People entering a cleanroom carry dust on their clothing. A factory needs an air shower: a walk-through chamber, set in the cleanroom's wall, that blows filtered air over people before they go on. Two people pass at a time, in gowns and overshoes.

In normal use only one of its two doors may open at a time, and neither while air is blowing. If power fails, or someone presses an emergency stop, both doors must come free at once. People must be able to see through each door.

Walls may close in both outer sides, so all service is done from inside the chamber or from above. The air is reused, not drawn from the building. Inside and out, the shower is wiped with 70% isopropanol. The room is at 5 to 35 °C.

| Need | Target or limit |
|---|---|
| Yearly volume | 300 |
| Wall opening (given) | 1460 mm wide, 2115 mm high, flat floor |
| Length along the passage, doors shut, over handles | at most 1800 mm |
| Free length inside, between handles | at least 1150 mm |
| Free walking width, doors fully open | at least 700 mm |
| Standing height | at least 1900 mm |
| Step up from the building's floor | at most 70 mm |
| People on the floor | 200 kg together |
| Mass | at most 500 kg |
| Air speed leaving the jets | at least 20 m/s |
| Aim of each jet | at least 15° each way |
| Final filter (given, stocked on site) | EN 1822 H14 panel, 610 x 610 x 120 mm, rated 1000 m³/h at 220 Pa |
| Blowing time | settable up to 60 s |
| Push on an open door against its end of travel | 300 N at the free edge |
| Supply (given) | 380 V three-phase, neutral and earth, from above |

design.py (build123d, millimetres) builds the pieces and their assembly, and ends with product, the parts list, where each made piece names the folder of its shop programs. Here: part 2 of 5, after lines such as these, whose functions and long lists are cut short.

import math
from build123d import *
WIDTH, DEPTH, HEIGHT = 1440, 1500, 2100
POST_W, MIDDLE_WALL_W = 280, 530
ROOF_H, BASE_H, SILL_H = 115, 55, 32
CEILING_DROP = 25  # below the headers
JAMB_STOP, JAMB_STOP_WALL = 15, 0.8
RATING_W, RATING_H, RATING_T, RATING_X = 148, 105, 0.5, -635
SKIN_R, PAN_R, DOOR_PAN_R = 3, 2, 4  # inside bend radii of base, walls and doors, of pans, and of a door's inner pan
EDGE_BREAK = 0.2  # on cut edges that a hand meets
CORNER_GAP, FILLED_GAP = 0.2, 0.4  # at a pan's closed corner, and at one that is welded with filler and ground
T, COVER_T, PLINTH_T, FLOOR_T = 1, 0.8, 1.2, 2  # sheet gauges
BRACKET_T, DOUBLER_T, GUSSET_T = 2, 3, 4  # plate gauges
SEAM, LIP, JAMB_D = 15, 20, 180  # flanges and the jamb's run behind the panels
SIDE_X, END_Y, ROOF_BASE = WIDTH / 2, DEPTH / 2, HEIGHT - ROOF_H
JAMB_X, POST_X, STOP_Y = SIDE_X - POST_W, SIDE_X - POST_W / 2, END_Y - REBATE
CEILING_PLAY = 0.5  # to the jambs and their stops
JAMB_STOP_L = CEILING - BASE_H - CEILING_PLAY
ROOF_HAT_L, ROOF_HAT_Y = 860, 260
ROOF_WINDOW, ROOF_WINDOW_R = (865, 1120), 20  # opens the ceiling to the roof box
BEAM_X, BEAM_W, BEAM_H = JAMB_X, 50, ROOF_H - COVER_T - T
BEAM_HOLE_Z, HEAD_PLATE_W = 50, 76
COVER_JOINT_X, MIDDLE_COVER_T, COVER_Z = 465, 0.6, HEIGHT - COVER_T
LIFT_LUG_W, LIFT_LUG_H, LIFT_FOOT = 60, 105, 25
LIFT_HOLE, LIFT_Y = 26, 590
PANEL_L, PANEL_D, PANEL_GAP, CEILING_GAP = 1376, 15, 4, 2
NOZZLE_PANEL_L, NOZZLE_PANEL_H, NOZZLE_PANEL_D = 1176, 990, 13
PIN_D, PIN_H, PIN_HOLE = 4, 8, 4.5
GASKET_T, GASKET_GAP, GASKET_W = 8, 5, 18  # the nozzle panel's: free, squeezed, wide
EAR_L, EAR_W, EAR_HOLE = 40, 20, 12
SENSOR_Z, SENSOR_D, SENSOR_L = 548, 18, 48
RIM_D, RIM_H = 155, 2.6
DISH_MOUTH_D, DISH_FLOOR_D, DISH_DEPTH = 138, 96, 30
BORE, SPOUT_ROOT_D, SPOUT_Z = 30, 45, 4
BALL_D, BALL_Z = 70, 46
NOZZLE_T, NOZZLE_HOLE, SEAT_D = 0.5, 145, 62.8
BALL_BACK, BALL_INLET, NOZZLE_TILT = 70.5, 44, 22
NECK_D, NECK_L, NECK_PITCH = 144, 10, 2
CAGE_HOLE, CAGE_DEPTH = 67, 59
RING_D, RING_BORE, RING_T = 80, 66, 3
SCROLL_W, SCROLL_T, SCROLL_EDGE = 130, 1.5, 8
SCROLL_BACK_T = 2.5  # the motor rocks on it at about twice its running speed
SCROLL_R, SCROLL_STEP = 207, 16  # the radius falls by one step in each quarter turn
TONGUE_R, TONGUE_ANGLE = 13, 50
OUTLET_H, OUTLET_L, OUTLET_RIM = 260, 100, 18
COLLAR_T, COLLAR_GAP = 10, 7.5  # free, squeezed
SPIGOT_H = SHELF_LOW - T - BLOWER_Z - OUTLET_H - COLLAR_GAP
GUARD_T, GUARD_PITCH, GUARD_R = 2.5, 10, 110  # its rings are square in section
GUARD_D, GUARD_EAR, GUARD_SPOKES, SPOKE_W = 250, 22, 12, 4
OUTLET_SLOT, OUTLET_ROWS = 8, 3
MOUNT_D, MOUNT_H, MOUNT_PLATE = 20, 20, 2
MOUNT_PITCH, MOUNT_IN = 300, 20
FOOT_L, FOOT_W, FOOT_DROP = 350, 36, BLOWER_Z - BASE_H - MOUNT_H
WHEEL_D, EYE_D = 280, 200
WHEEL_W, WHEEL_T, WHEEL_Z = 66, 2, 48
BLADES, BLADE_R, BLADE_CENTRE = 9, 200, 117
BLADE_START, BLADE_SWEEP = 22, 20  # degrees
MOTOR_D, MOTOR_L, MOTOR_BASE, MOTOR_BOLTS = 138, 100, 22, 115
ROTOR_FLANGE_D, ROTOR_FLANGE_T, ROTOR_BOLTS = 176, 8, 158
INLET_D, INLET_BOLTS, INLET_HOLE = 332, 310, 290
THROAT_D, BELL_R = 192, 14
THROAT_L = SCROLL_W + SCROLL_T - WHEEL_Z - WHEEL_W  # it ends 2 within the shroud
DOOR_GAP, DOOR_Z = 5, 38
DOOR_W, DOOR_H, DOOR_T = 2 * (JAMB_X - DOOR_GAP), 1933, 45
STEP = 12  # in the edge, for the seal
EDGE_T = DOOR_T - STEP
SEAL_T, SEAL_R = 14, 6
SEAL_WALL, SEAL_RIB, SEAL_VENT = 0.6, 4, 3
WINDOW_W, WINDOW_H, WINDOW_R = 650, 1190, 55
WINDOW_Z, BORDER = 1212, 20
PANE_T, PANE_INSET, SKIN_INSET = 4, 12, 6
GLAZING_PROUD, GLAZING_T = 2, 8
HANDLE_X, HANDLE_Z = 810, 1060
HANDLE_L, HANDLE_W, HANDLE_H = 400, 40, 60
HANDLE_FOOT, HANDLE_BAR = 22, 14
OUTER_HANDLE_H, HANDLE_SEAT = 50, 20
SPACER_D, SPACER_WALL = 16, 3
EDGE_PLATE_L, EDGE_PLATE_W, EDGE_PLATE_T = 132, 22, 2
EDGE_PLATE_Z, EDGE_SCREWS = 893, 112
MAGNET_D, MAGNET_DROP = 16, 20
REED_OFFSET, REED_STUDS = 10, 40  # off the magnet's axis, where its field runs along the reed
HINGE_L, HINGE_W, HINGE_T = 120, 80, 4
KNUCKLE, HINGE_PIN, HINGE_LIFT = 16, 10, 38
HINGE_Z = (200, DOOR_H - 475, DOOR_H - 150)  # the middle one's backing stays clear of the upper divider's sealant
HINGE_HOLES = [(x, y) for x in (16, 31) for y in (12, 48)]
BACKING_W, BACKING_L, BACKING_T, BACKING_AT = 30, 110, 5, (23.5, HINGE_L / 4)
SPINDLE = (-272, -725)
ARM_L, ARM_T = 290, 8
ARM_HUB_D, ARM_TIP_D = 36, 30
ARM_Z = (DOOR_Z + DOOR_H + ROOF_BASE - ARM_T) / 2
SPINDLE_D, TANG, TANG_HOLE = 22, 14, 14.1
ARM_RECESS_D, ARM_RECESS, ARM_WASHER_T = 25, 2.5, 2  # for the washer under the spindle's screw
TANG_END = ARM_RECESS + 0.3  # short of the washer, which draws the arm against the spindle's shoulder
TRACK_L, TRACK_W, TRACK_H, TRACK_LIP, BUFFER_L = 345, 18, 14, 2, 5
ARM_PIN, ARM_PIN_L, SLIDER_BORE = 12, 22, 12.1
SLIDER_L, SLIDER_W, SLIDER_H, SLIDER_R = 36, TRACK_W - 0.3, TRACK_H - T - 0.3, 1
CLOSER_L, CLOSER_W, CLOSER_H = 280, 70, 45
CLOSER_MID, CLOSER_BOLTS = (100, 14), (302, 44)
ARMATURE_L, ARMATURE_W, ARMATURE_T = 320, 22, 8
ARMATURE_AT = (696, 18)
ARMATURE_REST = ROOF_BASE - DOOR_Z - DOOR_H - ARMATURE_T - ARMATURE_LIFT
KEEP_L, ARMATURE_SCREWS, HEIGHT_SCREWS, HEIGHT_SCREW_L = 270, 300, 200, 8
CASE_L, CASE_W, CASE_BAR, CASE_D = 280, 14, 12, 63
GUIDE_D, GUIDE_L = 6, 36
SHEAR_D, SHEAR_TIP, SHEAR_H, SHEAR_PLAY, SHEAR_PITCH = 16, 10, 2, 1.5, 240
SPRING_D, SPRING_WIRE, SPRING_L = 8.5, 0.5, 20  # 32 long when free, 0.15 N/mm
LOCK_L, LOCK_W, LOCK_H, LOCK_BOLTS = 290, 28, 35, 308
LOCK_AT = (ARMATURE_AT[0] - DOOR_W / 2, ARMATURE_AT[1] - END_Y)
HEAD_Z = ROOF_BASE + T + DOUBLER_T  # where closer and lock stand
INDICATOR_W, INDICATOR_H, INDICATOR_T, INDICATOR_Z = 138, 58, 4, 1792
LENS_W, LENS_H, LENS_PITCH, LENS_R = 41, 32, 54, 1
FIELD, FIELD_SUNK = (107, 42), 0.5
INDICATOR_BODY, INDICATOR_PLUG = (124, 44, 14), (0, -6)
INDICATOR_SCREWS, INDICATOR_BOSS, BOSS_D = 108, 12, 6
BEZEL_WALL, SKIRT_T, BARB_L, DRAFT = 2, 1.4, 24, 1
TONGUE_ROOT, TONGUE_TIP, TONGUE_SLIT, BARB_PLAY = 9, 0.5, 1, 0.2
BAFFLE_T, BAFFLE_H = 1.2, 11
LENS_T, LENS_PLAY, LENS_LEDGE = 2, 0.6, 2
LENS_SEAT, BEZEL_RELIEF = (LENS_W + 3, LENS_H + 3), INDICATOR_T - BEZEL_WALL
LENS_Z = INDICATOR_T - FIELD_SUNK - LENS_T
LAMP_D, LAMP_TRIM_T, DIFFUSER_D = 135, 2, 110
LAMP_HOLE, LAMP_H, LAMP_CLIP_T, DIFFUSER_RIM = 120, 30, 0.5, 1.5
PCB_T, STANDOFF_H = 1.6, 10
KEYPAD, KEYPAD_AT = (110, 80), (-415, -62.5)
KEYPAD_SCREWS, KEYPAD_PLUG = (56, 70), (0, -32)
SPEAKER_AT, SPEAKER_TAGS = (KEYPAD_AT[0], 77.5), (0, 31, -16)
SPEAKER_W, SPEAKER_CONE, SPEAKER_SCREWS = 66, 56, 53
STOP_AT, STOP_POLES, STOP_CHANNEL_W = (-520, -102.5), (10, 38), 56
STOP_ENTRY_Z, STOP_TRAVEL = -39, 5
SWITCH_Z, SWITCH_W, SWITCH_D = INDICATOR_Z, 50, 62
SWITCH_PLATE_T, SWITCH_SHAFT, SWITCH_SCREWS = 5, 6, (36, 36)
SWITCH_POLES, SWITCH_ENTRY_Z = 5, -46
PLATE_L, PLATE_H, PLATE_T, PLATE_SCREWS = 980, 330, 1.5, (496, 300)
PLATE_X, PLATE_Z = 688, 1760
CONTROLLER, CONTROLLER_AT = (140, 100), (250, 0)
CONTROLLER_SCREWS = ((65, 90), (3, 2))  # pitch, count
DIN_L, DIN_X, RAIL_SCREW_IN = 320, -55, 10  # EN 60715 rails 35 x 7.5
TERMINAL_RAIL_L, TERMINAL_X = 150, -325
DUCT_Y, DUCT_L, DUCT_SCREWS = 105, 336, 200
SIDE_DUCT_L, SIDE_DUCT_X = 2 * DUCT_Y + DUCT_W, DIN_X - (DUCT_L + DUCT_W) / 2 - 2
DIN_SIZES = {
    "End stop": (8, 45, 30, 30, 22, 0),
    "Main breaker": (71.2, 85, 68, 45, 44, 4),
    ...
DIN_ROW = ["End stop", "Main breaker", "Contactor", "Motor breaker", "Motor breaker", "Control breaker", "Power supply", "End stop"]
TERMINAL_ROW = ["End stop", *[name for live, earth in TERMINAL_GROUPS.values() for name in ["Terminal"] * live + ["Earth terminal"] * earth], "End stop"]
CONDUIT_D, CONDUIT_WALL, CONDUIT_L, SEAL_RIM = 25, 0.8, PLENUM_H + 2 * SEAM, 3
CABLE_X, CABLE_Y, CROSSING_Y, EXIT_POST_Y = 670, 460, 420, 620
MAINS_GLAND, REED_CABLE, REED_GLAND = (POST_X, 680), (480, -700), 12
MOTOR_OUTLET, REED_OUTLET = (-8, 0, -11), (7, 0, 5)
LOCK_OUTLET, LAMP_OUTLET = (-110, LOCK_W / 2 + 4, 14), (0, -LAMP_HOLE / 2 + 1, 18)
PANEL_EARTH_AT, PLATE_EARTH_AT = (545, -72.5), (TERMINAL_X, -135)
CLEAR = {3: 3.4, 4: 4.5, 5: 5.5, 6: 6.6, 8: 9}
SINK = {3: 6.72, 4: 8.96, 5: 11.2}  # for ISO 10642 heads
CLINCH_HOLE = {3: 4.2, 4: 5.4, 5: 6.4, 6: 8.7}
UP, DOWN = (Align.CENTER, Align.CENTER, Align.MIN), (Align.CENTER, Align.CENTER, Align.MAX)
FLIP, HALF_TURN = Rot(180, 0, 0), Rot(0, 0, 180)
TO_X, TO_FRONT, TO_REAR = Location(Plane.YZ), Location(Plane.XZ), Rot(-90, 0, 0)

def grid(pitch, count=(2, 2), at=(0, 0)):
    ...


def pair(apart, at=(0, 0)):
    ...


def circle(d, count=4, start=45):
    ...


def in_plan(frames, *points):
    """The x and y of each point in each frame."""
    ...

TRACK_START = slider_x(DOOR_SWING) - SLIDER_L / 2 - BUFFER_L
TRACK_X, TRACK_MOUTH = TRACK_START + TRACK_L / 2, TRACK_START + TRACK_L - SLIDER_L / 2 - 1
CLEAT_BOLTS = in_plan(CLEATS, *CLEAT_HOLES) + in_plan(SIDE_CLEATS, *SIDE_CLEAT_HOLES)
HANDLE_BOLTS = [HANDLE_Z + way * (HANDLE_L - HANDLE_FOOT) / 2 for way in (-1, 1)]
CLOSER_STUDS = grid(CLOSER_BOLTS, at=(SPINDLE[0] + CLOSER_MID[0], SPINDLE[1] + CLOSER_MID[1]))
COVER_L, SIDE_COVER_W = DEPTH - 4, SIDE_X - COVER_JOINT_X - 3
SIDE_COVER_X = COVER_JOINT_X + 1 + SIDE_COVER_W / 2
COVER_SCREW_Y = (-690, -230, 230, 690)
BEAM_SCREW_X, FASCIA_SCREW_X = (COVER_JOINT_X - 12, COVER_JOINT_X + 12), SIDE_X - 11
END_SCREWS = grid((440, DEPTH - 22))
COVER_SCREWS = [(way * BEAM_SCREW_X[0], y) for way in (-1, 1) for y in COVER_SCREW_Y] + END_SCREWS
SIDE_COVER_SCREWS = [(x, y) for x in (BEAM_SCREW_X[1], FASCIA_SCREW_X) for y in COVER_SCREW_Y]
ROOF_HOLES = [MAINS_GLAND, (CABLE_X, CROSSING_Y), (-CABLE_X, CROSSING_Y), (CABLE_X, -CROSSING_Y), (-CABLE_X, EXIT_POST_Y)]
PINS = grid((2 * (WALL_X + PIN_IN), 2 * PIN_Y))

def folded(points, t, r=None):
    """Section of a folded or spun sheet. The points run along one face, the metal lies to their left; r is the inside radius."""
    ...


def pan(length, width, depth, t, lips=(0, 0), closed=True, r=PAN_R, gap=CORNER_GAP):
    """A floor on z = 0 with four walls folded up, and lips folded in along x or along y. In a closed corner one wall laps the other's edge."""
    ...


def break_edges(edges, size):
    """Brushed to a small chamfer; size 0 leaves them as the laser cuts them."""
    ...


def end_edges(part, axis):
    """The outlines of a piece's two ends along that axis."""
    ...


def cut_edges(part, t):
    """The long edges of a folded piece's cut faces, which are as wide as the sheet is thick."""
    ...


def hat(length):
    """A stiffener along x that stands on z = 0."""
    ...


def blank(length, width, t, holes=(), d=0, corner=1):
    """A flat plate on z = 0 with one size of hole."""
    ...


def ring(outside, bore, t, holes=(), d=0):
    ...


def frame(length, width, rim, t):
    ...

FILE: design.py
def make_panel_ear():  # welded on the nozzle panel's side, x = 0, in line with a rib; it seats on the jamb, z = 0
    with BuildPart() as part:
        extrude(Plane.XZ * folded([(0, PANEL_D - PAN_R - T), (0, 0), (EAR_W, 0)], BRACKET_T), EAR_L / 2, both=True)
        with Locations((EAR_HOLE, 0)):
            Hole(CLEAR[6] / 2, BRACKET_T)
    return part.part


def make_panel_gasket():  # soft EPDM foam, 5 kPa as squeezed: a firmer one would bow the panel off it
    return frame(NOZZLE_PANEL_L - 4 * T, NOZZLE_PANEL_H - 4 * T, GASKET_W, GASKET_T)


def make_nozzle_dish():
    profile = [(SEAT_D / 2, DISH_DEPTH), (DISH_FLOOR_D / 2, DISH_DEPTH), (DISH_MOUTH_D / 2, -RIM_H), (RIM_D / 2 - 3.5, -RIM_H), (RIM_D / 2, -0.4)]
    cage = [(CAGE_HOLE / 2, CAGE_DEPTH), (RING_D / 2 + NOZZLE_T, CAGE_DEPTH), (RING_D / 2 + NOZZLE_T, DISH_DEPTH + NOZZLE_T)]
    with BuildPart() as part:
        revolve(Plane.XZ * folded(profile, NOZZLE_T, 3), Axis.Z)
        revolve(Plane.XZ * folded(cage, NOZZLE_T), Axis.Z)  # presses the friction ring on the ball
        with Locations((0, 0, NOZZLE_T - RIM_H)):  # neck with a rolled thread
            add(ring(NECK_D, NECK_D - 2 * NOZZLE_T - NECK_PITCH, NECK_L + RIM_H - NOZZLE_T))
    return part.part


def ball_outline(wall):
    """The nozzle's inside, grown by a wall: a ball about the origin, flat behind, drawn out to a spout in front."""
    root, tip, back = -math.sqrt(BALL_D**2 - SPOUT_ROOT_D**2) / 2, SPOUT_Z - BALL_Z, BALL_BACK - BALL_Z - NOZZLE_T
    taper = (SPOUT_ROOT_D / 2 - BORE / 2 - NOZZLE_T) / (root - tip)
    with BuildSketch() as outline:
        Circle(BALL_D / 2 - NOZZLE_T + wall)
        Polygon((0, tip), (BORE / 2 + wall, tip), (BORE / 2 + wall - taper * tip, 0), (0, 0), align=None)
        with Locations((0, back + wall)):
            Rectangle(BALL_D, 2 * BALL_D, align=(Align.MIN, Align.MAX), mode=Mode.INTERSECT)
        fillet(outline.vertices().group_by(Axis.Y)[-1].sort_by(Axis.X)[-1], 3 + wall)
        fillet(outline.vertices().group_by(Axis.Y)[1], 4 - wall)
    return outline.sketch


def make_nozzle_ball():
    with BuildPart() as part:
        revolve(Plane.XZ * ball_outline(NOZZLE_T), Axis.Z)
        revolve(Plane.XZ * ball_outline(0), Axis.Z, mode=Mode.SUBTRACT)
        Cylinder(BALL_INLET / 2, BALL_D, align=UP, mode=Mode.SUBTRACT)
    return part.part


def make_nozzle_nut():  # clamps the dish in the panel
    with BuildPart() as part:
        revolve(Plane.XZ * folded([(NECK_D / 2, NECK_L - 2 * T), (NECK_D / 2, 0), (RIM_D / 2, 0)], NOZZLE_T), Axis.Z)
    return part.part


def make_friction_ring():
    return ring(RING_D, RING_BORE, RING_T)


# ---------------------------------------------------------------- Blower

def volute(grow):
    """The scroll's inside, grown all round: four arcs of falling radius, the tongue and the outlet neck."""
    c, top = SCROLL_STEP / 2, OUTLET_H - SCROLL_T
    last = SCROLL_R - 3 * SCROLL_STEP
    tongue = Vector(-c, c) + Vector(last + TONGUE_R, 0).rotate(Axis.Z, TONGUE_ANGLE)
    with BuildSketch() as outline:
        with BuildLine():
            first = CenterArc((c, c), SCROLL_R + grow, 0, -90)
            CenterArc((c, -c), SCROLL_R - SCROLL_STEP + grow, -90, -90)
            CenterArc((-c, -c), SCROLL_R - 2 * SCROLL_STEP + grow, 180, -90)
            CenterArc((-c, c), last + grow, 90, TONGUE_ANGLE - 90)
            lip = CenterArc(tongue, TONGUE_R - grow, 180 + TONGUE_ANGLE, 180 - TONGUE_ANGLE)
            Polyline(lip @ 1, ((lip @ 1).X, top), ((first @ 0).X, top), first @ 0)
        make_face()
    return outline.sketch


def make_scroll_wrap():
    with BuildPart() as part:
        extrude(volute(T), SCROLL_W, dir=(0, 0, 1))
        extrude(volute(0), SCROLL_W, dir=(0, 0, 1), mode=Mode.SUBTRACT)
    return part.part


def scroll_plate(t):
    with BuildPart() as part:
        extrude(volute(SCROLL_EDGE), t, dir=(0, 0, 1))
        extrude(Plane.YZ * folded([(-FOOT_DROP, FOOT_W), (-FOOT_DROP, 0), (0, 0)], t), FOOT_L / 2, both=True)
        with Locations(*[Pos(x, -FOOT_DROP, MOUNT_IN) * TO_FRONT for x, _ in pair(MOUNT_PITCH)]):
            Hole(CLEAR[6] / 2, t)
    return part.part


def make_scroll_back():
    with BuildPart() as part:
        add(scroll_plate(SCROLL_BACK_T))
        with Locations(*circle(MOTOR_BOLTS)):
            Hole(CLEAR[6] / 2, SCROLL_BACK_T)
        Hole(20 / 2, SCROLL_BACK_T)  # the motor's cable outlet
    return part.part


def make_scroll_front():
    with BuildPart() as part:
        add(scroll_plate(SCROLL_T))
        Hole(INLET_HOLE / 2, SCROLL_T)
        with Locations(*circle(INLET_BOLTS)):
            Hole(5 / 2, SCROLL_T)
    return part.part


def make_outlet_flange():
    """Its slots keep fingers and dropped screws out of the wheel while the filter is changed."""
    row = (SCROLL_W + SPOKE_W) / OUTLET_ROWS
    with BuildPart() as part:
        with BuildSketch():
            RectangleRounded(OUTLET_L + 2 * OUTLET_RIM, SCROLL_W + 2 * OUTLET_RIM, 3)
            with GridLocations(GUARD_PITCH, row, OUTLET_L // GUARD_PITCH, OUTLET_ROWS):
                RectangleRounded(OUTLET_SLOT, row - SPOKE_W, 1, mode=Mode.SUBTRACT)
        extrude(amount=SCROLL_T)
    return part.part


def make_outlet_collar():  # sponge, squeezed between flange and spigot
    return frame(OUTLET_L + 2 * OUTLET_RIM - 4, SCROLL_W + 2 * OUTLET_RIM - 4, OUTLET_RIM - 4, COLLAR_T)


def make_outlet_spigot():
    """A tray under the lower divider that reaches down to the blower."""
    with BuildPart() as part:
        add(pan(OUTLET_L + 2 * OUTLET_RIM + 6, SCROLL_W + 2 * OUTLET_RIM + 6, SPIGOT_H, SCROLL_T))
        with BuildSketch():
            RectangleRounded(OUTLET_L, SCROLL_W, 3)
        extrude(amount=SCROLL_T, mode=Mode.SUBTRACT)
    return part.part


def make_inlet_ring():
    """A bell mouth whose straight throat dips into the wheel's eye."""
    with BuildPart() as part:
        revolve(Plane.XZ * folded([(INLET_D / 2, T), (THROAT_D / 2, T), (THROAT_D / 2, -THROAT_L)], T, BELL_R), Axis.Z)
        with Locations(*circle(INLET_BOLTS)):
            Hole(CLEAR[5] / 2, T)
    return part.part


def make_inlet_guard():
    """Rings on spokes, in a rim that lies on the inlet ring; four ears reach out to the studs."""
    slot = GUARD_PITCH - GUARD_T
    with BuildPart() as part:
        with BuildSketch():
            Circle(GUARD_D / 2)
            for turn in (-45, 45):
                SlotCenterToCenter(INLET_BOLTS, GUARD_EAR, rotation=turn)
            for r in range(GUARD_R, GUARD_PITCH, -GUARD_PITCH):  # the slots keep fingers out
                Circle(r + slot / 2, mode=Mode.SUBTRACT)
                Circle(r - slot / 2)
            with PolarLocations((GUARD_R + GUARD_PITCH) / 2, GUARD_SPOKES):
                Rectangle(GUARD_R + GUARD_PITCH, SPOKE_W)
            with Locations(*circle(INLET_BOLTS)):
                Circle(CLEAR[5] / 2, mode=Mode.SUBTRACT)
        extrude(amount=GUARD_T)
    return part.part


def make_wheel_disc():
    return ring(WHEEL_D, MOTOR_D + 0.2, WHEEL_T, circle(ROTOR_BOLTS), CLEAR[5])


def make_wheel_shroud():
    return ring(WHEEL_D, EYE_D, WHEEL_T)


def make_wheel_blade():
    """Curved backward; rolled about the origin."""
    with BuildPart() as part:
        with BuildSketch(Plane.XZ):
            with Locations((BLADE_R, WHEEL_W / 2)):
                Rectangle(WHEEL_T, WHEEL_W)
        revolve(axis=Axis.Z, revolution_arc=BLADE_SWEEP)
    return part.part


def make_motor_stator():
    with BuildPart() as part:
        Cylinder(MOTOR_D / 2, MOTOR_BASE, align=UP)
        Cylinder(MOTOR_D / 2 - 14, MOTOR_L - 12, align=UP)  # wound core
        Cylinder(18 / 2, 17, align=DOWN)  # angled cable outlet
        with Locations(MOTOR_OUTLET):
            Box(4, 18, 14, align=(Align.MAX, Align.CENTER, Align.CENTER), mode=Mode.SUBTRACT)
        with Locations((0, 0, MOTOR_BASE)):  # bearing tube
            Cylinder(20 / 2, MOTOR_L, align=UP, mode=Mode.SUBTRACT)
        with Locations(*circle(MOTOR_BOLTS)):
            Hole(6 / 2, 14)
    return part.part


def make_motor_rotor():
    with BuildPart() as part:
        with Locations((0, 0, MOTOR_L)):
            Cylinder(MOTOR_D / 2, MOTOR_L - MOTOR_BASE - 2, align=DOWN)
        fillet(part.edges().sort_by(Axis.Z)[-1], 12)
        with Locations((0, 0, WHEEL_Z)):
            Cylinder(ROTOR_FLANGE_D / 2, ROTOR_FLANGE_T, align=DOWN)
            with Locations(*circle(ROTOR_BOLTS)):
                Hole(5 / 2, ROTOR_FLANGE_T)
        Cylinder(MOTOR_D / 2 - 13.5, MOTOR_L - 8, align=UP, mode=Mode.SUBTRACT)
        with Locations((0, 0, MOTOR_BASE + 0.1)):  # shaft
            Cylinder(20 / 2 - 0.03, MOTOR_L - MOTOR_BASE - 4, align=UP)
    return part.part


def make_mount_foot():
    with BuildPart() as part:
        Cylinder(MOUNT_D / 2 - 0.3, MOUNT_PLATE, align=UP)
        Cylinder(6 / 2, 18, align=DOWN)
    return part.part


def make_mount_rubber():
    with BuildPart() as part:
        with Locations((0, 0, MOUNT_H / 2)):
            Cylinder(MOUNT_D / 2, MOUNT_H - 2 * MOUNT_PLATE)
        with Locations((0, 0, MOUNT_H)):
            Hole(4.7, 7)
    return part.part


def make_mount_cap():
    with BuildPart() as part:
        with Locations((0, 0, MOUNT_H)):
            Cylinder(MOUNT_D / 2 - 0.3, MOUNT_PLATE, align=DOWN)
            Cylinder(4.7, 7, align=DOWN)
            Hole(6 / 2, 6)
    return part.part


# ---------------------------------------------------------------- Roof

def head_openings():
    """For the closer's spindle and the lock's poles."""
    with BuildSketch() as openings:
        with Locations(SPINDLE):
            Circle(SPINDLE_D / 2 + 1)
        with Locations(LOCK_AT):
            Rectangle(CASE_L + 1, ARMATURE_W + 1)
    return openings.sketch


def make_roof_pan(edge=EDGE_BREAK):
    """It lies on both cabinets, and is folded up at both ends to the headers."""
    top = ROOF_H - COVER_T
    end = [(END_Y, 0), (END_Y, top), (END_Y - LIP, top)]
    with BuildPart() as part:
        extrude(Plane.YZ * folded([(-y, z) for y, z in end[::-1]] + end, T), SIDE_X, both=True)
        with BuildSketch():
            RectangleRounded(*ROOF_WINDOW, ROOF_WINDOW_R)
            with Locations(*ROOF_HOLES):
                Circle(CONDUIT_D / 2)
            with PolarLocations(0, 2):
                with Locations(*CLEAT_BOLTS):
                    Circle(CLEAR[6] / 2)
                add(head_openings())
        extrude(amount=T, mode=Mode.SUBTRACT)
        break_edges(cut_edges(part, T), edge)
        with Locations(*[(*at, top) for at in END_SCREWS]):
            Hole(CLINCH_HOLE[4] / 2, T)
    return part.part


def make_ceiling():
    """A tray under the roof pan, flat from door to door. Its end walls are the head stops, as the floor's risers are the sills'."""
    with BuildPart() as part:
        add(pan(2 * (JAMB_X - CEILING_PLAY), 2 * STOP_Y, CEILING_DROP, T))
        Hole(LAMP_HOLE / 2)
        with Locations(*PINS):
            Hole(PIN_HOLE / 2)
    return part.part


def make_roof_fascia():
    """A channel from header to header; its upper flange is cut back for the headers' lips."""
    with BuildPart() as part:
        extrude(Plane.XZ * folded([(-LIP, 0), (0, 0), (0, 3 * T)], T), END_Y - 2 * T, both=True)
        with Locations((-T / 2, 0, BEAM_H / 2)):
            Box(T, DEPTH - 2 * T - 0.2, BEAM_H - 4 * T)
        extrude(Plane.XZ * folded([(0, BEAM_H - 3 * T), (0, BEAM_H), (-LIP, BEAM_H)], T), END_Y - LIP - 0.3, both=True)
        with Locations(*[(FASCIA_SCREW_X - SIDE_X, y, BEAM_H) for y in COVER_SCREW_Y]):
            Hole(CLINCH_HOLE[4] / 2, T)
    return part.part


def make_roof_beam():  # bridges the upper bay from jamb to jamb
    with BuildPart() as part:
        extrude(Plane.XZ * folded([(-BEAM_W, 0), (0, 0), (0, BEAM_H), (-BEAM_W, BEAM_H)], T), END_Y - LIP - 1, both=True)
        with Locations(*[(BEAM_X - x, y, BEAM_H) for x in BEAM_SCREW_X for y in COVER_SCREW_Y]):
            Hole(CLINCH_HOLE[4] / 2, T)
        with Locations(*[Pos(0, y, BEAM_HOLE_Z) * TO_X for y in (-CROSSING_Y, CROSSING_Y, EXIT_POST_Y)]):
            Hole(CONDUIT_D / 2, T)
    return part.part


def make_roof_stiffener():  # across the ceiling and under the middle cover
    return hat(ROOF_HAT_L)


def make_head_plate():  # carries closer and lock from beam to beam
    with BuildPart() as part:
        with BuildSketch():
            with Locations((0, 2 * T - END_Y + HEAD_PLATE_W / 2)):
                RectangleRounded(2 * (BEAM_X - T), HEAD_PLATE_W, 2)
            add(head_openings(), mode=Mode.SUBTRACT)
            with Locations(*CLOSER_STUDS):
                Circle(6 / 2, mode=Mode.SUBTRACT)
            with Locations(*pair(LOCK_BOLTS, LOCK_AT)):
                Circle(4 / 2, mode=Mode.SUBTRACT)
        extrude(amount=DOUBLER_T)
    return part.part


def make_lifting_lug():  # takes a shackle while the roof is hoisted; its foot is spot-welded to the roof pan
    bend = 2 * DOUBLER_T
    with BuildPart() as part:
        with BuildSketch() as outline:
            Polygon((0, bend), (0, LIFT_LUG_H), (-LIFT_LUG_W, LIFT_LUG_H), (-2 * LIFT_LUG_W, LIFT_FOOT), (-2 * LIFT_LUG_W, bend), align=None)
            fillet(outline.vertices().sort_by_distance((-LIFT_LUG_W, LIFT_LUG_H))[0], LIFT_LUG_W / 2)
            with Locations((-LIFT_LUG_W / 2, LIFT_LUG_H - LIFT_LUG_W / 2)):
                Circle(LIFT_HOLE / 2, mode=Mode.SUBTRACT)
        extrude(amount=DOUBLER_T)
        extrude(Plane.YZ * folded([(0, LIFT_FOOT), (0, 0), (LIFT_FOOT, 0)], DOUBLER_T), 2 * LIFT_LUG_W, dir=(-1, 0, 0))
    return part.part


def make_jamb_stop():  # square tube, level with the wall panels
    with BuildPart() as part:
        with BuildSketch():
            RectangleRounded(JAMB_STOP, JAMB_STOP, 2 * JAMB_STOP_WALL)
            offset(amount=-JAMB_STOP_WALL, mode=Mode.SUBTRACT)
        extrude(amount=JAMB_STOP_L)
    return part.part


def cover(wide, t, screws, edge):
    with BuildPart() as part:
        add(blank(wide, COVER_L, t, screws, CLEAR[5], 2))
        break_edges(end_edges(part, Axis.Z), edge)
    return part.part


def make_roof_cover(edge=EDGE_BREAK):
    return cover(2 * COVER_JOINT_X, MIDDLE_COVER_T, COVER_SCREWS, edge)


def make_roof_side_cover(edge=EDGE_BREAK):
    return cover(SIDE_COVER_W, COVER_T, [(x - SIDE_COVER_X, y) for x, y in SIDE_COVER_SCREWS], edge)


def make_roof_inlet_cover(edge=EDGE_BREAK):
    with BuildPart() as part:
        add(make_roof_side_cover(edge))
        with Locations((MAINS_GLAND[0] - SIDE_COVER_X, MAINS_GLAND[1])):  # M20 gland
            Hole(20.2 / 2, COVER_T)
    return part.part


def make_rating_plate():
    return blank(RATING_W, RATING_H, RATING_T, corner=2)


# ---------------------------------------------------------------- Door

def window(inset):
    """The window's outline, so far inside the black border's outer edge."""
    with BuildSketch() as outline:
        RectangleRounded(WINDOW_W - 2 * inset, WINDOW_H - 2 * inset, WINDOW_R - inset)
    return outline.sketch


WINDOW_PLANE = Plane.XZ.shift_origin((DOOR_W / 2, 0, WINDOW_Z))


def make_door_outer_pan(edge=EDGE_BREAK):
    with BuildPart() as part:
        with Locations(Pos(DOOR_W / 2, 0, DOOR_H / 2) * TO_REAR):
            add(pan(DOOR_W, DOOR_H, EDGE_T, T, (STEP, 0), r=SKIN_R, gap=FILLED_GAP))
        extrude(WINDOW_PLANE * window(SKIN_INSET), T, both=True, mode=Mode.SUBTRACT)
        with Locations(*[Pos(x - DOOR_GAP / 2, 0, z + rise) * TO_REAR for z in HINGE_Z for x, rise in HINGE_HOLES]):
            Hole(CLEAR[5] / 2, T)
        with Locations(*[Pos(HANDLE_X, 0, z) * TO_REAR for z in HANDLE_BOLTS]):
            Hole(CLEAR[8] / 2, T)
        for x, long, lip in ((TRACK_X, TRACK_L, TRACK_LIP), (TRACK_MOUTH, SLIDER_L + 2, 0), (TRACK_START + BUFFER_L / 2, BUFFER_L, 0)):
            with Locations((x, EDGE_T / 2, DOOR_H)):  # the slot's lips keep the slider in the track; slider and buffer go in at its ends
                Box(long, TRACK_W - 2 * lip, 2 * T, mode=Mode.SUBTRACT)
        with Locations((*ARMATURE_AT, DOOR_H)):
            Box(CASE_L + 0.6, CASE_W + 0.6, 2 * T, mode=Mode.SUBTRACT)
        break_edges(cut_edges(part, T), edge)
        with Locations(*[(*at, DOOR_H) for at in pair(ARMATURE_SCREWS, ARMATURE_AT)]):
            Hole(CLINCH_HOLE[4] / 2, T)
        with Locations(Pos(DOOR_W, EDGE_T / 2, EDGE_PLATE_Z) * TO_X):
            with Locations((0, -EDGE_SCREWS / 2), (0, EDGE_SCREWS / 2)):
                Hole(CLINCH_HOLE[3] / 2, T)
            with Locations((0, -MAGNET_DROP)):
                Hole(MAGNET_D / 2 + 0.5, T)
    return part.part


def make_door_inner_pan():
    with BuildPart() as part:
        with Locations(Pos(DOOR_W / 2, DOOR_T, DOOR_H / 2) * TO_FRONT):
            add(pan(DOOR_W - 2 * STEP - 0.4, DOOR_H - 2 * STEP - 0.4, SEAM, T, r=DOOR_PAN_R))
        extrude(WINDOW_PLANE * window(SKIN_INSET), DOOR_T, both=True, mode=Mode.SUBTRACT)
        with Locations(*[Pos(HANDLE_X, DOOR_T, z) * TO_REAR for z in HANDLE_BOLTS]):
            Hole(CLEAR[8] / 2, T)
    return part.part


def make_door_latch_stile():  # closes the door's edge, x = 0, to a box and carries the seal
    with BuildPart() as part:
        extrude(folded([(STEP, T), (STEP, EDGE_T), (T, EDGE_T)], T, SKIN_R), DOOR_H / 2 - STEP - 0.5, both=True)
    return part.part


def make_door_hinge_stile():  # notched over the hinges' backing plates
    with BuildPart() as part:
        add(make_door_latch_stile())
        with Locations(*[(STEP, 0, z + BACKING_AT[1] - DOOR_H / 2) for z in HINGE_Z]):
            Box(STEP, 4 * BACKING_T, BACKING_L + 2, mode=Mode.SUBTRACT)
    return part.part


def make_door_core():
    inset = STEP + DOOR_PAN_R + T + 0.5
    with BuildPart() as part:
        with BuildSketch(Plane.XZ.offset(-T)):
            with Locations((DOOR_W / 2, DOOR_H / 2)):
                Rectangle(DOOR_W - 2 * inset, DOOR_H - 2 * inset)
            with Locations((DOOR_W / 2, WINDOW_Z)):
                add(window(-2), mode=Mode.SUBTRACT)
            with Locations(*[(0, z + BACKING_AT[1]) for z in HINGE_Z]):
                Rectangle(2 * BACKING_AT[0] + BACKING_W + 6, BACKING_L + 10, mode=Mode.SUBTRACT)
            with Locations((TRACK_X, DOOR_H)):
                Rectangle(TRACK_L + 30, 2 * TRACK_H + 12, mode=Mode.SUBTRACT)
            with Locations((ARMATURE_AT[0], DOOR_H)):
                Rectangle(CASE_L + 10, 2 * CASE_D + 12, mode=Mode.SUBTRACT)
            with Locations(*[(HANDLE_X, z) for z in HANDLE_BOLTS]):
                Circle(SPACER_D / 2 + 0.1, mode=Mode.SUBTRACT)
        extrude(amount=2 * T - DOOR_T)
    return part.part


def make_window_pane():
    with BuildPart() as part:
        extrude(window(PANE_INSET), PANE_T)
    return part.part


def make_glazing_gasket():
    """An H section that grips the skin's edge, whose face is z = 0, and the pane."""
    with BuildPart() as part:
        with BuildSketch(Plane.XY.offset(-GLAZING_PROUD)):
            add(window(0))
            add(window(BORDER), mode=Mode.SUBTRACT)
        extrude(amount=GLAZING_T)
        chamfer(part.edges().group_by(Axis.Z)[0], 1)
        with BuildSketch():
            add(window(-1))
            add(window(SKIN_INSET), mode=Mode.SUBTRACT)
        extrude(amount=T, mode=Mode.SUBTRACT)
        extrude(window(PANE_INSET), PANE_T, mode=Mode.SUBTRACT)
    return part.part


def make_window_liner():
    """Half of the bright band between the two gaskets."""
    with BuildPart() as part:
        with BuildSketch():
            add(window(BORDER - 2 * T))
            add(window(BORDER - T), mode=Mode.SUBTRACT)
            with Locations((0, 0.1)):
                Rectangle(WINDOW_W, WINDOW_H, align=(Align.CENTER, Align.MIN), mode=Mode.INTERSECT)
        extrude(amount=DOOR_T / 2 - GLAZING_T + GLAZING_PROUD, both=True)
    return part.part


def seal_ring(inset):
    """The seal's outside, or its hollow so far within."""
    with BuildPart() as part:
        with Locations((0, 0, inset)):
            Box(DOOR_W - 2 * inset, DOOR_H - 2 * inset, SEAL_T - 2 * inset, align=UP)
            Box(DOOR_W - 2 * (STEP - inset) - 0.4, DOOR_H - 2 * (STEP - inset) - 0.4, SEAL_T, align=UP, mode=Mode.SUBTRACT)
        fillet(part.edges().group_by(Axis.Z)[-1], SEAL_R - inset)
    return part.part


def make_door_seal():
    """Lies in the door's step: it presses on the sill and on the stops of head and jambs. It is hollow, so that the closer can squeeze it down to the rib that stops the door."""
    with BuildPart() as part:
        add(seal_ring(0))
        add(seal_ring(SEAL_WALL), mode=Mode.SUBTRACT)
        add(frame(DOOR_W - STEP + SEAL_RIB, DOOR_H - STEP + SEAL_RIB, SEAL_RIB, STEP - SEAL_WALL))
        with Locations(*[Pos(x, -DOOR_H / 2, (SEAL_T - SEAL_R) / 2) * TO_FRONT for x, _ in pair(DOOR_W / 2)]):
            Hole(SEAL_VENT / 2, 2 * SEAL_WALL)
    return part.part


def handle(high):
    with BuildPart() as part:
        with BuildSketch(Plane.YZ) as bow:
            Rectangle(HANDLE_L, high, align=(Align.CENTER, Align.MIN))
            fillet(bow.vertices().group_by(Axis.Y)[-1], 14)
            RectangleRounded(HANDLE_L - 2 * HANDLE_FOOT, 2 * (high - HANDLE_BAR), 4, mode=Mode.SUBTRACT)
        extrude(amount=HANDLE_W / 2, both=True)
        fillet([e for e in part.edges() if abs(e.center().X) > 1 and e.center().Z > 1], 2.5)
    return part.part


def make_inner_handle():
    with BuildPart() as part:
        add(handle(HANDLE_H))
        with Locations(*[(0, z - HANDLE_Z) for z in HANDLE_BOLTS]):
            Hole(8 / 2, 25)
    return part.part


def make_outer_handle():
    with BuildPart() as part:
        add(handle(OUTER_HANDLE_H))
        with Locations(*[(0, z - HANDLE_Z, OUTER_HANDLE_H) for z in HANDLE_BOLTS]):
            CounterBoreHole(CLEAR[8] / 2, 14 / 2, OUTER_HANDLE_H - HANDLE_SEAT)
    return part.part


def make_handle_spacer():
    return ring(SPACER_D, SPACER_D - 2 * SPACER_WALL, DOOR_T - 2 * T)

def hinge_leaf(way):
    """A leaf on z = 0 with its knuckle along y; way is -1 for the frame's, below the joint, and 1 for the door's."""
    long = HINGE_L / 2 - 0.5
    with BuildPart() as part:
        with Locations((way * HINGE_W / 4, way * (0.5 + long / 2))):
            Box(HINGE_W / 2, long, HINGE_T, align=UP)
        fillet(part.edges().filter_by(Axis.Z).sort_by(lambda e: way * e.center().X)[-2:], 2 * HINGE_T)
        with Locations(Pos(0, way * (0.5 + long / 2), KNUCKLE / 2) * TO_FRONT):
            Cylinder(KNUCKLE / 2, long)
        with Locations(*[(way * x, way * y, HINGE_T) for x, y in HINGE_HOLES]):
            CounterSinkHole(5.3 / 2, SINK[5] / 2, counter_sink_angle=90)
    return part.part


def make_hinge_frame_leaf():
    with BuildPart() as part:
        add(hinge_leaf(-1))
        with Locations(Pos(0, -1, KNUCKLE / 2) * TO_REAR):
            Cylinder(HINGE_PIN / 2, HINGE_LIFT + 1, align=UP)
        chamfer(part.edges().filter_by(GeomType.CIRCLE).sort_by(Axis.Y)[-1], 1.6)
    return part.part


def make_hinge_door_leaf():
    with BuildPart() as part:
        add(hinge_leaf(1))
        with Locations(Pos(0, 0, KNUCKLE / 2) * TO_REAR):
            Hole(HINGE_PIN / 2 + 0.05, HINGE_L)
    return part.part


def make_hinge_ring():
    return ring(KNUCKLE, HINGE_PIN + 0.1, 1)


def make_closer_body():
    with BuildPart() as part:
        with Locations(CLOSER_MID):
            Box(CLOSER_L, CLOSER_W, CLOSER_H, align=UP)
            fillet(part.edges().filter_by(Axis.X).group_by(Axis.Z)[-1], 12)
            add(blank(CLOSER_BOLTS[0] + 22, CLOSER_W, 4, grid(CLOSER_BOLTS), CLEAR[6], 4))
        Hole(SPINDLE_D / 2, CLOSER_H - 8)
        with Locations(*[(CLOSER_MID[0] + x, CLOSER_MID[1], CLOSER_H) for x in (-60, -40)]):  # speed and latching valves
            Cylinder(4, 3, align=UP)
    return part.part


def make_closer_spindle():
    with BuildPart() as part:
        with Locations((0, 0, ARM_T)):
            Box(TANG, TANG, ARM_T - TANG_END, align=DOWN)
            Cylinder(SPINDLE_D / 2 - 0.03, HEAD_Z + CLOSER_H - 8.1 - ARM_Z - ARM_T, align=UP)
        with Locations(FLIP):
            Hole(8 / 2, 22)
    return part.part


def closer_arm_blank():
    """It tapers from the spindle, where its bending moment is greatest."""
    slant = math.asin((ARM_HUB_D - ARM_TIP_D) / 2 / ARM_L)
    flank = [(x + d / 2 * math.sin(slant), d / 2 * math.cos(slant)) for x, d in ((ARM_L, ARM_TIP_D), (0, ARM_HUB_D))]
    with BuildPart() as part:
        with BuildSketch():
            Polygon(*flank, *[(x, -y) for x, y in flank[::-1]], align=None)
            Circle(ARM_HUB_D / 2)
            with Locations((ARM_L, 0)):
                Circle(ARM_TIP_D / 2)
        extrude(amount=ARM_T)
    return part.part


def make_closer_arm():
    with BuildPart() as part:
        add(closer_arm_blank())
        break_edges(end_edges(part, Axis.Z), EDGE_BREAK)
        Box(TANG_HOLE, TANG_HOLE, ARM_T, align=UP, mode=Mode.SUBTRACT)
        with Locations((ARM_L, 0)):  # the pin is welded in and ground flush
            Hole(ARM_PIN / 2)
        with Locations(FLIP):
            Hole(ARM_RECESS_D / 2, ARM_RECESS)
    return part.part


def make_closer_track():  # drawn channel
    with BuildPart() as part:
        with BuildSketch(Plane.YZ):
            Rectangle(TRACK_W + 2 * BRACKET_T, TRACK_H + BRACKET_T - T, align=(Align.CENTER, Align.MIN))
            with Locations((0, BRACKET_T)):
                Rectangle(TRACK_W, TRACK_H, align=(Align.CENTER, Align.MIN), mode=Mode.SUBTRACT)
        extrude(amount=TRACK_L / 2 + 5, both=True)
    return part.part


def make_closer_slider():  # the arm's pin is free to rise and fall in it
    return blank(SLIDER_L, SLIDER_W, SLIDER_H, [(0, 0)], SLIDER_BORE, SLIDER_R)


def make_track_buffer():
    return blank(TRACK_W, TRACK_H, BUFFER_L)


def make_track_end():  # backs the buffer when the door is pushed wide
    return blank(TRACK_W - 0.2, TRACK_H - T, GUSSET_T)


def make_armature_case():
    """Mortised into the door's top, z = 0; the armature lies between its two raised ends."""
    with BuildPart() as part:
        add(blank(ARMATURE_L, ARMATURE_W, ARMATURE_T, corner=4))
        Box(KEEP_L + 0.6, ARMATURE_W, ARMATURE_T, align=UP, mode=Mode.SUBTRACT)
        Box(CASE_L, CASE_W, CASE_BAR, align=DOWN)
        with Locations(*pair(SHEAR_PITCH)):
            Box(CASE_W, CASE_W, CASE_D, align=DOWN)
        with Locations(*[Pos(*at, -CASE_D) * FLIP for at in pair(SHEAR_PITCH)]):
            CounterBoreHole(GUIDE_D / 2 + 0.05, GUIDE_D / 2 + 2.5, CASE_D - GUIDE_L)
        with Locations(*[(*at, ARMATURE_T) for at in pair(ARMATURE_SCREWS)]):
            CounterSinkHole(CLEAR[4] / 2, SINK[4] / 2, counter_sink_angle=90)
    return part.part


def make_armature():
    """Floats on two long headed guides. The magnet lifts it until its shear buttons stand in the poles' sockets.

    Without current its springs draw it clear; a push on the door helps them, as the buttons' flat cones cam it down harder than the guides rub.
    """
    stem = ARMATURE_REST + GUIDE_L + SPRING_L
    with BuildPart() as part:
        Box(KEEP_L, ARMATURE_W, ARMATURE_T, align=UP)
        with Locations(*pair(HEIGHT_SCREWS)):
            Hole(5 / 2)
        with Locations(*pair(SHEAR_PITCH)):
            Cylinder(GUIDE_D / 2, stem, align=DOWN)
            with Locations((0, 0, -stem)):
                Cylinder(GUIDE_D / 2 + 2, 3, align=DOWN)
            with Locations((0, 0, ARMATURE_T)):
                Cone(SHEAR_D / 2, SHEAR_TIP / 2, SHEAR_H, align=UP)
    return part.part


def make_armature_spring():
    return ring(SPRING_D, SPRING_D - 2 * SPRING_WIRE, SPRING_L)


def make_lock_magnet():
    with BuildPart() as part:
        Box(LOCK_L, LOCK_W, LOCK_H, align=UP)
        add(blank(LOCK_BOLTS + 16, LOCK_W, 3, pair(LOCK_BOLTS), CLEAR[4], 3))
        with Locations((0, 0, ROOF_BASE - HEAD_Z)):
            Box(CASE_L, ARMATURE_W, HEAD_Z - ROOF_BASE, align=UP)
            with Locations((0, -5.5), (0, 5.5)):  # potted coil between the three poles
                Box(SHEAR_PITCH - 2 * SHEAR_D, 4, 0.6, mode=Mode.SUBTRACT)
            with Locations(*pair(SHEAR_PITCH)):
                Cone(SHEAR_D / 2 + SHEAR_PLAY, SHEAR_TIP / 2, SHEAR_H + 1, align=UP, mode=Mode.SUBTRACT)
        with Locations(Pos(*LOCK_OUTLET) * TO_REAR):  # the lead's sleeve
            Cylinder(9 / 2, 5, align=DOWN)
    return part.part


def make_edge_plate():
    with BuildPart() as part:
        add(blank(EDGE_PLATE_W, EDGE_PLATE_L, EDGE_PLATE_T, [(0, -MAGNET_DROP)], MAGNET_D + 0.1, 4))
        with Locations((0, -EDGE_SCREWS / 2, EDGE_PLATE_T), (0, EDGE_SCREWS / 2, EDGE_PLATE_T)):
            CounterSinkHole(CLEAR[3] / 2, SINK[3] / 2, counter_sink_angle=90)
    return part.part


def make_reed_switch():  # senses through the jamb
    with BuildPart() as part:
        add(blank(14, REED_STUDS + 10, 3, [(0, -REED_STUDS / 2), (0, REED_STUDS / 2)], CLEAR[3], 2))
        Box(14, REED_STUDS - 12, 9, align=UP)
    return part.part


# ---------------------------------------------------------------- Lamps and controls

def level_edges(part, z):
    return part.edges().filter_by(Plane.XY).filter_by_position(Axis.Z, z - 0.1, z + 0.1)


def make_indicator_bezel():
    """A moulding that parts at the back of its flange, z = 0."""
    (wide, high, deep), back = INDICATOR_BODY, -Plane.XY.offset(BEZEL_RELIEF)
    with BuildPart() as part:
        with BuildSketch():
            RectangleRounded(INDICATOR_W, INDICATOR_H, 2)
        extrude(amount=INDICATOR_T, taper=DRAFT)
        chamfer(part.edges().group_by(Axis.Z)[-1], 1)
        with BuildSketch(Plane.XY.offset(INDICATOR_T - FIELD_SUNK)):  # sunk field round the lenses
            RectangleRounded(*FIELD, LENS_R)
        extrude(amount=FIELD_SUNK, mode=Mode.SUBTRACT)
        fillet(level_edges(part, INDICATOR_T - FIELD_SUNK), 0.4)
        with BuildSketch(Plane.XY.offset(LENS_Z)):
            with Locations(*pair(LENS_PITCH)):
                RectangleRounded(LENS_W + LENS_PLAY, LENS_H + LENS_PLAY, LENS_R + LENS_PLAY / 2)
        extrude(amount=INDICATOR_T, mode=Mode.SUBTRACT)
        fillet(level_edges(part, LENS_Z), LENS_PLAY / 2)
        with BuildSketch():
            with Locations(*pair(LENS_PITCH)):
                RectangleRounded(LENS_W - 2 * LENS_LEDGE, LENS_H - 2 * LENS_LEDGE, LENS_R)
        extrude(amount=INDICATOR_T, mode=Mode.SUBTRACT)
        with BuildSketch():  # the flange is cored out round each lens's seat
            RectangleRounded(INDICATOR_W - 2 * BEZEL_WALL, INDICATOR_H - 2 * BEZEL_WALL, 1)
            with Locations(*pair(LENS_PITCH)):
                RectangleRounded(*LENS_SEAT, 2 * LENS_R, mode=Mode.SUBTRACT)
        extrude(amount=BEZEL_RELIEF, mode=Mode.SUBTRACT)
        with BuildSketch(back):  # wall and screw bosses
            RectangleRounded(wide, high, 2 * BEZEL_WALL)
            RectangleRounded(wide - 2 * SKIRT_T, high - 2 * SKIRT_T, 2 * BEZEL_WALL - SKIRT_T, mode=Mode.SUBTRACT)
            with Locations(*pair(INDICATOR_SCREWS)):
                Circle(BOSS_D / 2)
        extrude(amount=BEZEL_RELIEF + deep)
        draft(part.faces().filter_by_position(Axis.Z, 1 - deep, -1), back, DRAFT / 2)
        with Locations(*[(*at, -INDICATOR_BOSS) for at in pair(INDICATOR_SCREWS)]):
            Cylinder(BOSS_D / 2, deep, align=DOWN, mode=Mode.SUBTRACT)
        with BuildSketch(back):  # a rib keeps the two lights apart
            SlotOverall(LENS_H, BAFFLE_T, rotation=90)
        extrude(amount=BAFFLE_H, taper=DRAFT / 2)
        fillet(level_edges(part, BEZEL_RELIEF), BEZEL_WALL / 4)
        with Locations(*[(*at, -INDICATOR_BOSS) for at in pair(INDICATOR_SCREWS)]):
            Cone(2.45 / 2, 2.15 / 2, INDICATOR_BOSS + BEZEL_RELIEF, align=UP, mode=Mode.SUBTRACT)
        with Locations((0, -INDICATOR_H / 2), (0, INDICATOR_H / 2)):  # prying slots, through which the slides form the barbs
            Box(BARB_L + 4, 3 * BEZEL_WALL, BEZEL_RELIEF, align=UP, mode=Mode.SUBTRACT)
        for way in (-1, 1):  # a tongue in each long wall springs its barb behind the post's sheet
            with BuildSketch(Plane.XZ.offset(way * high / 2)):
                with Locations((0, -TONGUE_ROOT)):
                    Rectangle(BARB_L + 2 * TONGUE_SLIT, TONGUE_ROOT + TONGUE_TIP + TONGUE_SLIT, align=(Align.CENTER, Align.MIN))
                    Rectangle(BARB_L, TONGUE_ROOT + TONGUE_TIP, align=(Align.CENTER, Align.MIN), mode=Mode.SUBTRACT)
            extrude(amount=BEZEL_WALL, both=True, mode=Mode.SUBTRACT)
            with BuildSketch(Plane.YZ):
                Polygon(*[(way * (high / 2 + out), -T - BARB_PLAY - behind) for out, behind in ((-0.3, 0), (-0.3, 6), (0.8, 0.5), (0.8, 0))][::way], align=None)
            extrude(amount=BARB_L / 2, both=True)
    return part.part


def make_indicator_lens():
    return blank(LENS_W, LENS_H, LENS_T, corner=LENS_R)


def make_indicator_board():
    return blank(INDICATOR_BODY[0] - 6, INDICATOR_BODY[1] - 6, PCB_T, pair(INDICATOR_SCREWS), 3.2)


def make_controller_board():
    return blank(*CONTROLLER, PCB_T, grid(*CONTROLLER_SCREWS), 3.2, 2)


def make_keypad_board():
    return blank(*KEYPAD, PCB_T, grid(KEYPAD_SCREWS), 3.2, 2)


def make_lamp_body():
    with BuildPart() as part:
        Cylinder(LAMP_D / 2, LAMP_TRIM_T, align=DOWN)
        chamfer(part.edges().sort_by(Axis.Z)[0], 1.2)
        Cylinder(LAMP_HOLE / 2 - 1, LAMP_H, align=UP)
        add(make_lamp_diffuser(), mode=Mode.SUBTRACT)
        Hole(DIFFUSER_D / 2 - 3, LAMP_H - 12)
    return part.part


def make_lamp_diffuser():
    with BuildPart() as part:
        Cylinder(DIFFUSER_D / 2, LAMP_TRIM_T, align=DOWN)
        Cylinder(DIFFUSER_D / 2 + DIFFUSER_RIM, DIFFUSER_RIM, align=UP)  # its rim lies behind the trim ring
    return part.part


def make_lamp_clip():  # folds up to pass the hole, then presses on the ceiling
    side, foot = LAMP_HOLE / 2 - 1, T + LAMP_CLIP_T - 0.2
    with BuildPart() as part:
        extrude(Plane.XZ * folded([(side + 30, foot), (side + 20, foot), (side, LAMP_H), (side, LAMP_H / 3)], LAMP_CLIP_T, 2), 8, both=True)
    return part.part


def make_presence_sensor():  # M18 x 1 barrel, its head in the chamber
    with BuildPart() as part:
        Cylinder(24 / 2, 4, align=DOWN)
        chamfer(part.edges().sort_by(Axis.Z)[0], 1.5)
        Cylinder(SENSOR_D / 2, SENSOR_L, align=UP)
    return part.part


def make_speaker():  # sounds toward +z
    with BuildPart() as part:
        add(blank(SPEAKER_W, SPEAKER_W, 1, grid((SPEAKER_SCREWS, SPEAKER_SCREWS)), 3.6, 6))
        Cone(25, 30, 19, align=DOWN)
        Cylinder(45 / 2, 33, align=DOWN)
        with Locations(SPEAKER_TAGS):
            Box(18, 10, 2, align=(Align.CENTER, Align.MAX, Align.CENTER))
        with Locations((0, 0, 1)):
            Cone(10, SPEAKER_CONE / 2, 15, align=DOWN, mode=Mode.SUBTRACT)
    return part.part


def make_stop_body():
    with BuildPart() as part:
        Cylinder(29.5 / 2, 11, align=UP)
        fillet(part.edges().sort_by(Axis.Z)[-1], 1.2)
        Cylinder(22 / 2, 13, align=DOWN)
        for way in (-1, 1):  # two catches carry the contact block
            with BuildSketch(Plane.XZ):
                Polygon(*[(way * x, z) for x, z in ((7.8, -13), (7.8, -24), (8.8, -24), (9.6, -21.5), (9.6, -21), (9, -21), (9, -13))][::way], align=None)
            extrude(amount=4, both=True)
        with Locations((0, 0, 11)):
            Hole(9.1, STOP_TRAVEL + 3)
    return part.part


def make_stop_head():
    with BuildPart() as part:
        with Locations((0, 0, 20)):
            Cylinder(40 / 2, 19, align=UP)
        fillet(part.edges().sort_by(Axis.Z)[-1], 9.5)
        with Locations((0, 0, 8)):
            Cylinder(9, 13, align=UP)
    return part.part


def make_stop_contacts():
    with BuildPart() as part:
        with Locations((0, 0, -27)):
            add(blank(29.5, 29.5, 14, corner=2))
            with Locations(*pair(STOP_POLES[0])):
                Box(STOP_POLES[0] - 0.3, STOP_POLES[1], 20, align=DOWN)
        Box(18, 8.1, 25, align=DOWN, mode=Mode.SUBTRACT)
        with Locations((0, 0, -21)):  # windows for the catches
            Box(30, 8.1, 4, align=DOWN, mode=Mode.SUBTRACT)
        with Locations(*[(*at, STOP_ENTRY_Z) for at in grid(STOP_POLES)]):  # wire entries
            Box(4.5, 12, 4.5, mode=Mode.SUBTRACT)
    return part.part


def make_isolator():  # lies behind z = 0
    with BuildPart() as part:
        Box(SWITCH_W, SWITCH_W, SWITCH_D, align=DOWN)
        Hole(SWITCH_SHAFT / 2 + 0.1, 20)
        with Locations(*grid(SWITCH_SCREWS)):
            Hole(4 / 2, 9)
        with Locations(*[(*at, SWITCH_ENTRY_Z) for at in grid((SWITCH_W / SWITCH_POLES, SWITCH_W), (SWITCH_POLES, 2))]):  # wire entries: four poles and earth
            Box(6, 16, 8, mode=Mode.SUBTRACT)
    return part.part


def make_switch_plate():
    with BuildPart() as part:
        add(blank(SWITCH_W, SWITCH_W, SWITCH_PLATE_T, grid(SWITCH_SCREWS), CLEAR[4], 4))
        Hole(SWITCH_SHAFT / 2 + 0.05)
    return part.part


def make_switch_knob():
    with BuildPart() as part:
        Cylinder(36 / 2, 8, align=UP)
        Box(10, 34, 28, align=UP)
        fillet(part.edges().group_by(Axis.Z)[-1], 3)
        Cylinder(SWITCH_SHAFT / 2, 24, align=DOWN)
        with Locations(Pos(0, 0, 18) * TO_X):  # for a padlock
            Hole(7 / 2)
    return part.part


def make_plate_post():
    with BuildPart() as part:
        extrude(Plane.XZ * folded([(0, PLATE_X + PLATE_T + SKIN_R + T - SIDE_X), (0, 0), (-28, 0)], BRACKET_T), PLATE_H / 2, both=True)
        with Locations(*grid((0, PLATE_SCREWS[1]), (1, 2), (PLATE_SCREWS[0] / 2 - MIDDLE_WALL_W / 2 + T, 0))):
            Hole(CLINCH_HOLE[5] / 2, BRACKET_T)
        with Locations(*grid((0, DUCT_SCREWS), (1, 2), (-SIDE_DUCT_X - MIDDLE_WALL_W / 2 + T, 0))):  # room for the side duct's nuts
            Hole(10 / 2, BRACKET_T)
    return part.part


def row_places(row):
    """The middle of each module along its rail."""
    widths = [DIN_SIZES[name][0] for name in row]
    return [sum(widths[:k]) + (wide - sum(widths)) / 2 for k, wide in enumerate(widths)]


DIN_RAILS = [(Pos(DIN_X, 0), DIN_L, DIN_ROW), (Pos(TERMINAL_X, 0) * Rot(0, 0, -90), TERMINAL_RAIL_L, TERMINAL_ROW)]
DUCTS = [Pos(DIN_X, DUCT_Y), Pos(DIN_X, -DUCT_Y), Pos(SIDE_DUCT_X, 0) * Rot(0, 0, -90)]
RAIL_SCREWS = [at for rail, long, _ in DIN_RAILS for at in in_plan([rail], *pair(long - 2 * RAIL_SCREW_IN))]
DUCT_FIXINGS = in_plan(DUCTS, *pair(DUCT_SCREWS))


def make_mounting_plate():  # its face is z = 0
    with BuildPart() as part:
        with Locations((0, 0, -PLATE_T)):
            add(blank(PLATE_L, PLATE_H, PLATE_T, grid(PLATE_SCREWS), CLEAR[6], 4))
        for places, d in ((RAIL_SCREWS + DUCT_FIXINGS, CLINCH_HOLE[4]), (grid(*CONTROLLER_SCREWS, CONTROLLER_AT), CLINCH_HOLE[3]), ([PLATE_EARTH_AT], CLEAR[6])):
            with Locations(*places):
                Hole(d / 2, PLATE_T)
    return part.part


def make_din_rail(long=DIN_L):  # EN 60715 35 x 7.5
    with BuildPart() as part:
        extrude(Plane.YZ * folded([(-17.5, 6.5), (-13.5, 6.5), (-13.5, 0), (13.5, 0), (13.5, 6.5), (17.5, 6.5)], 1, 0.8), long / 2, both=True)
        with Locations(*pair(long - 2 * RAIL_SCREW_IN)):
            Hole(CLEAR[4] / 2, 1)
    return part.part


def wire_entries(name, way):
    """The mouths of a rail module's terminals on its side toward way * y."""
    wide, high, _, _, shoulder, poles = DIN_SIZES[name]
    return [(wide * ((n + 0.5) / poles - 0.5), way * high / 2, 0.55 * shoulder + 5.5) for n in range(poles)]
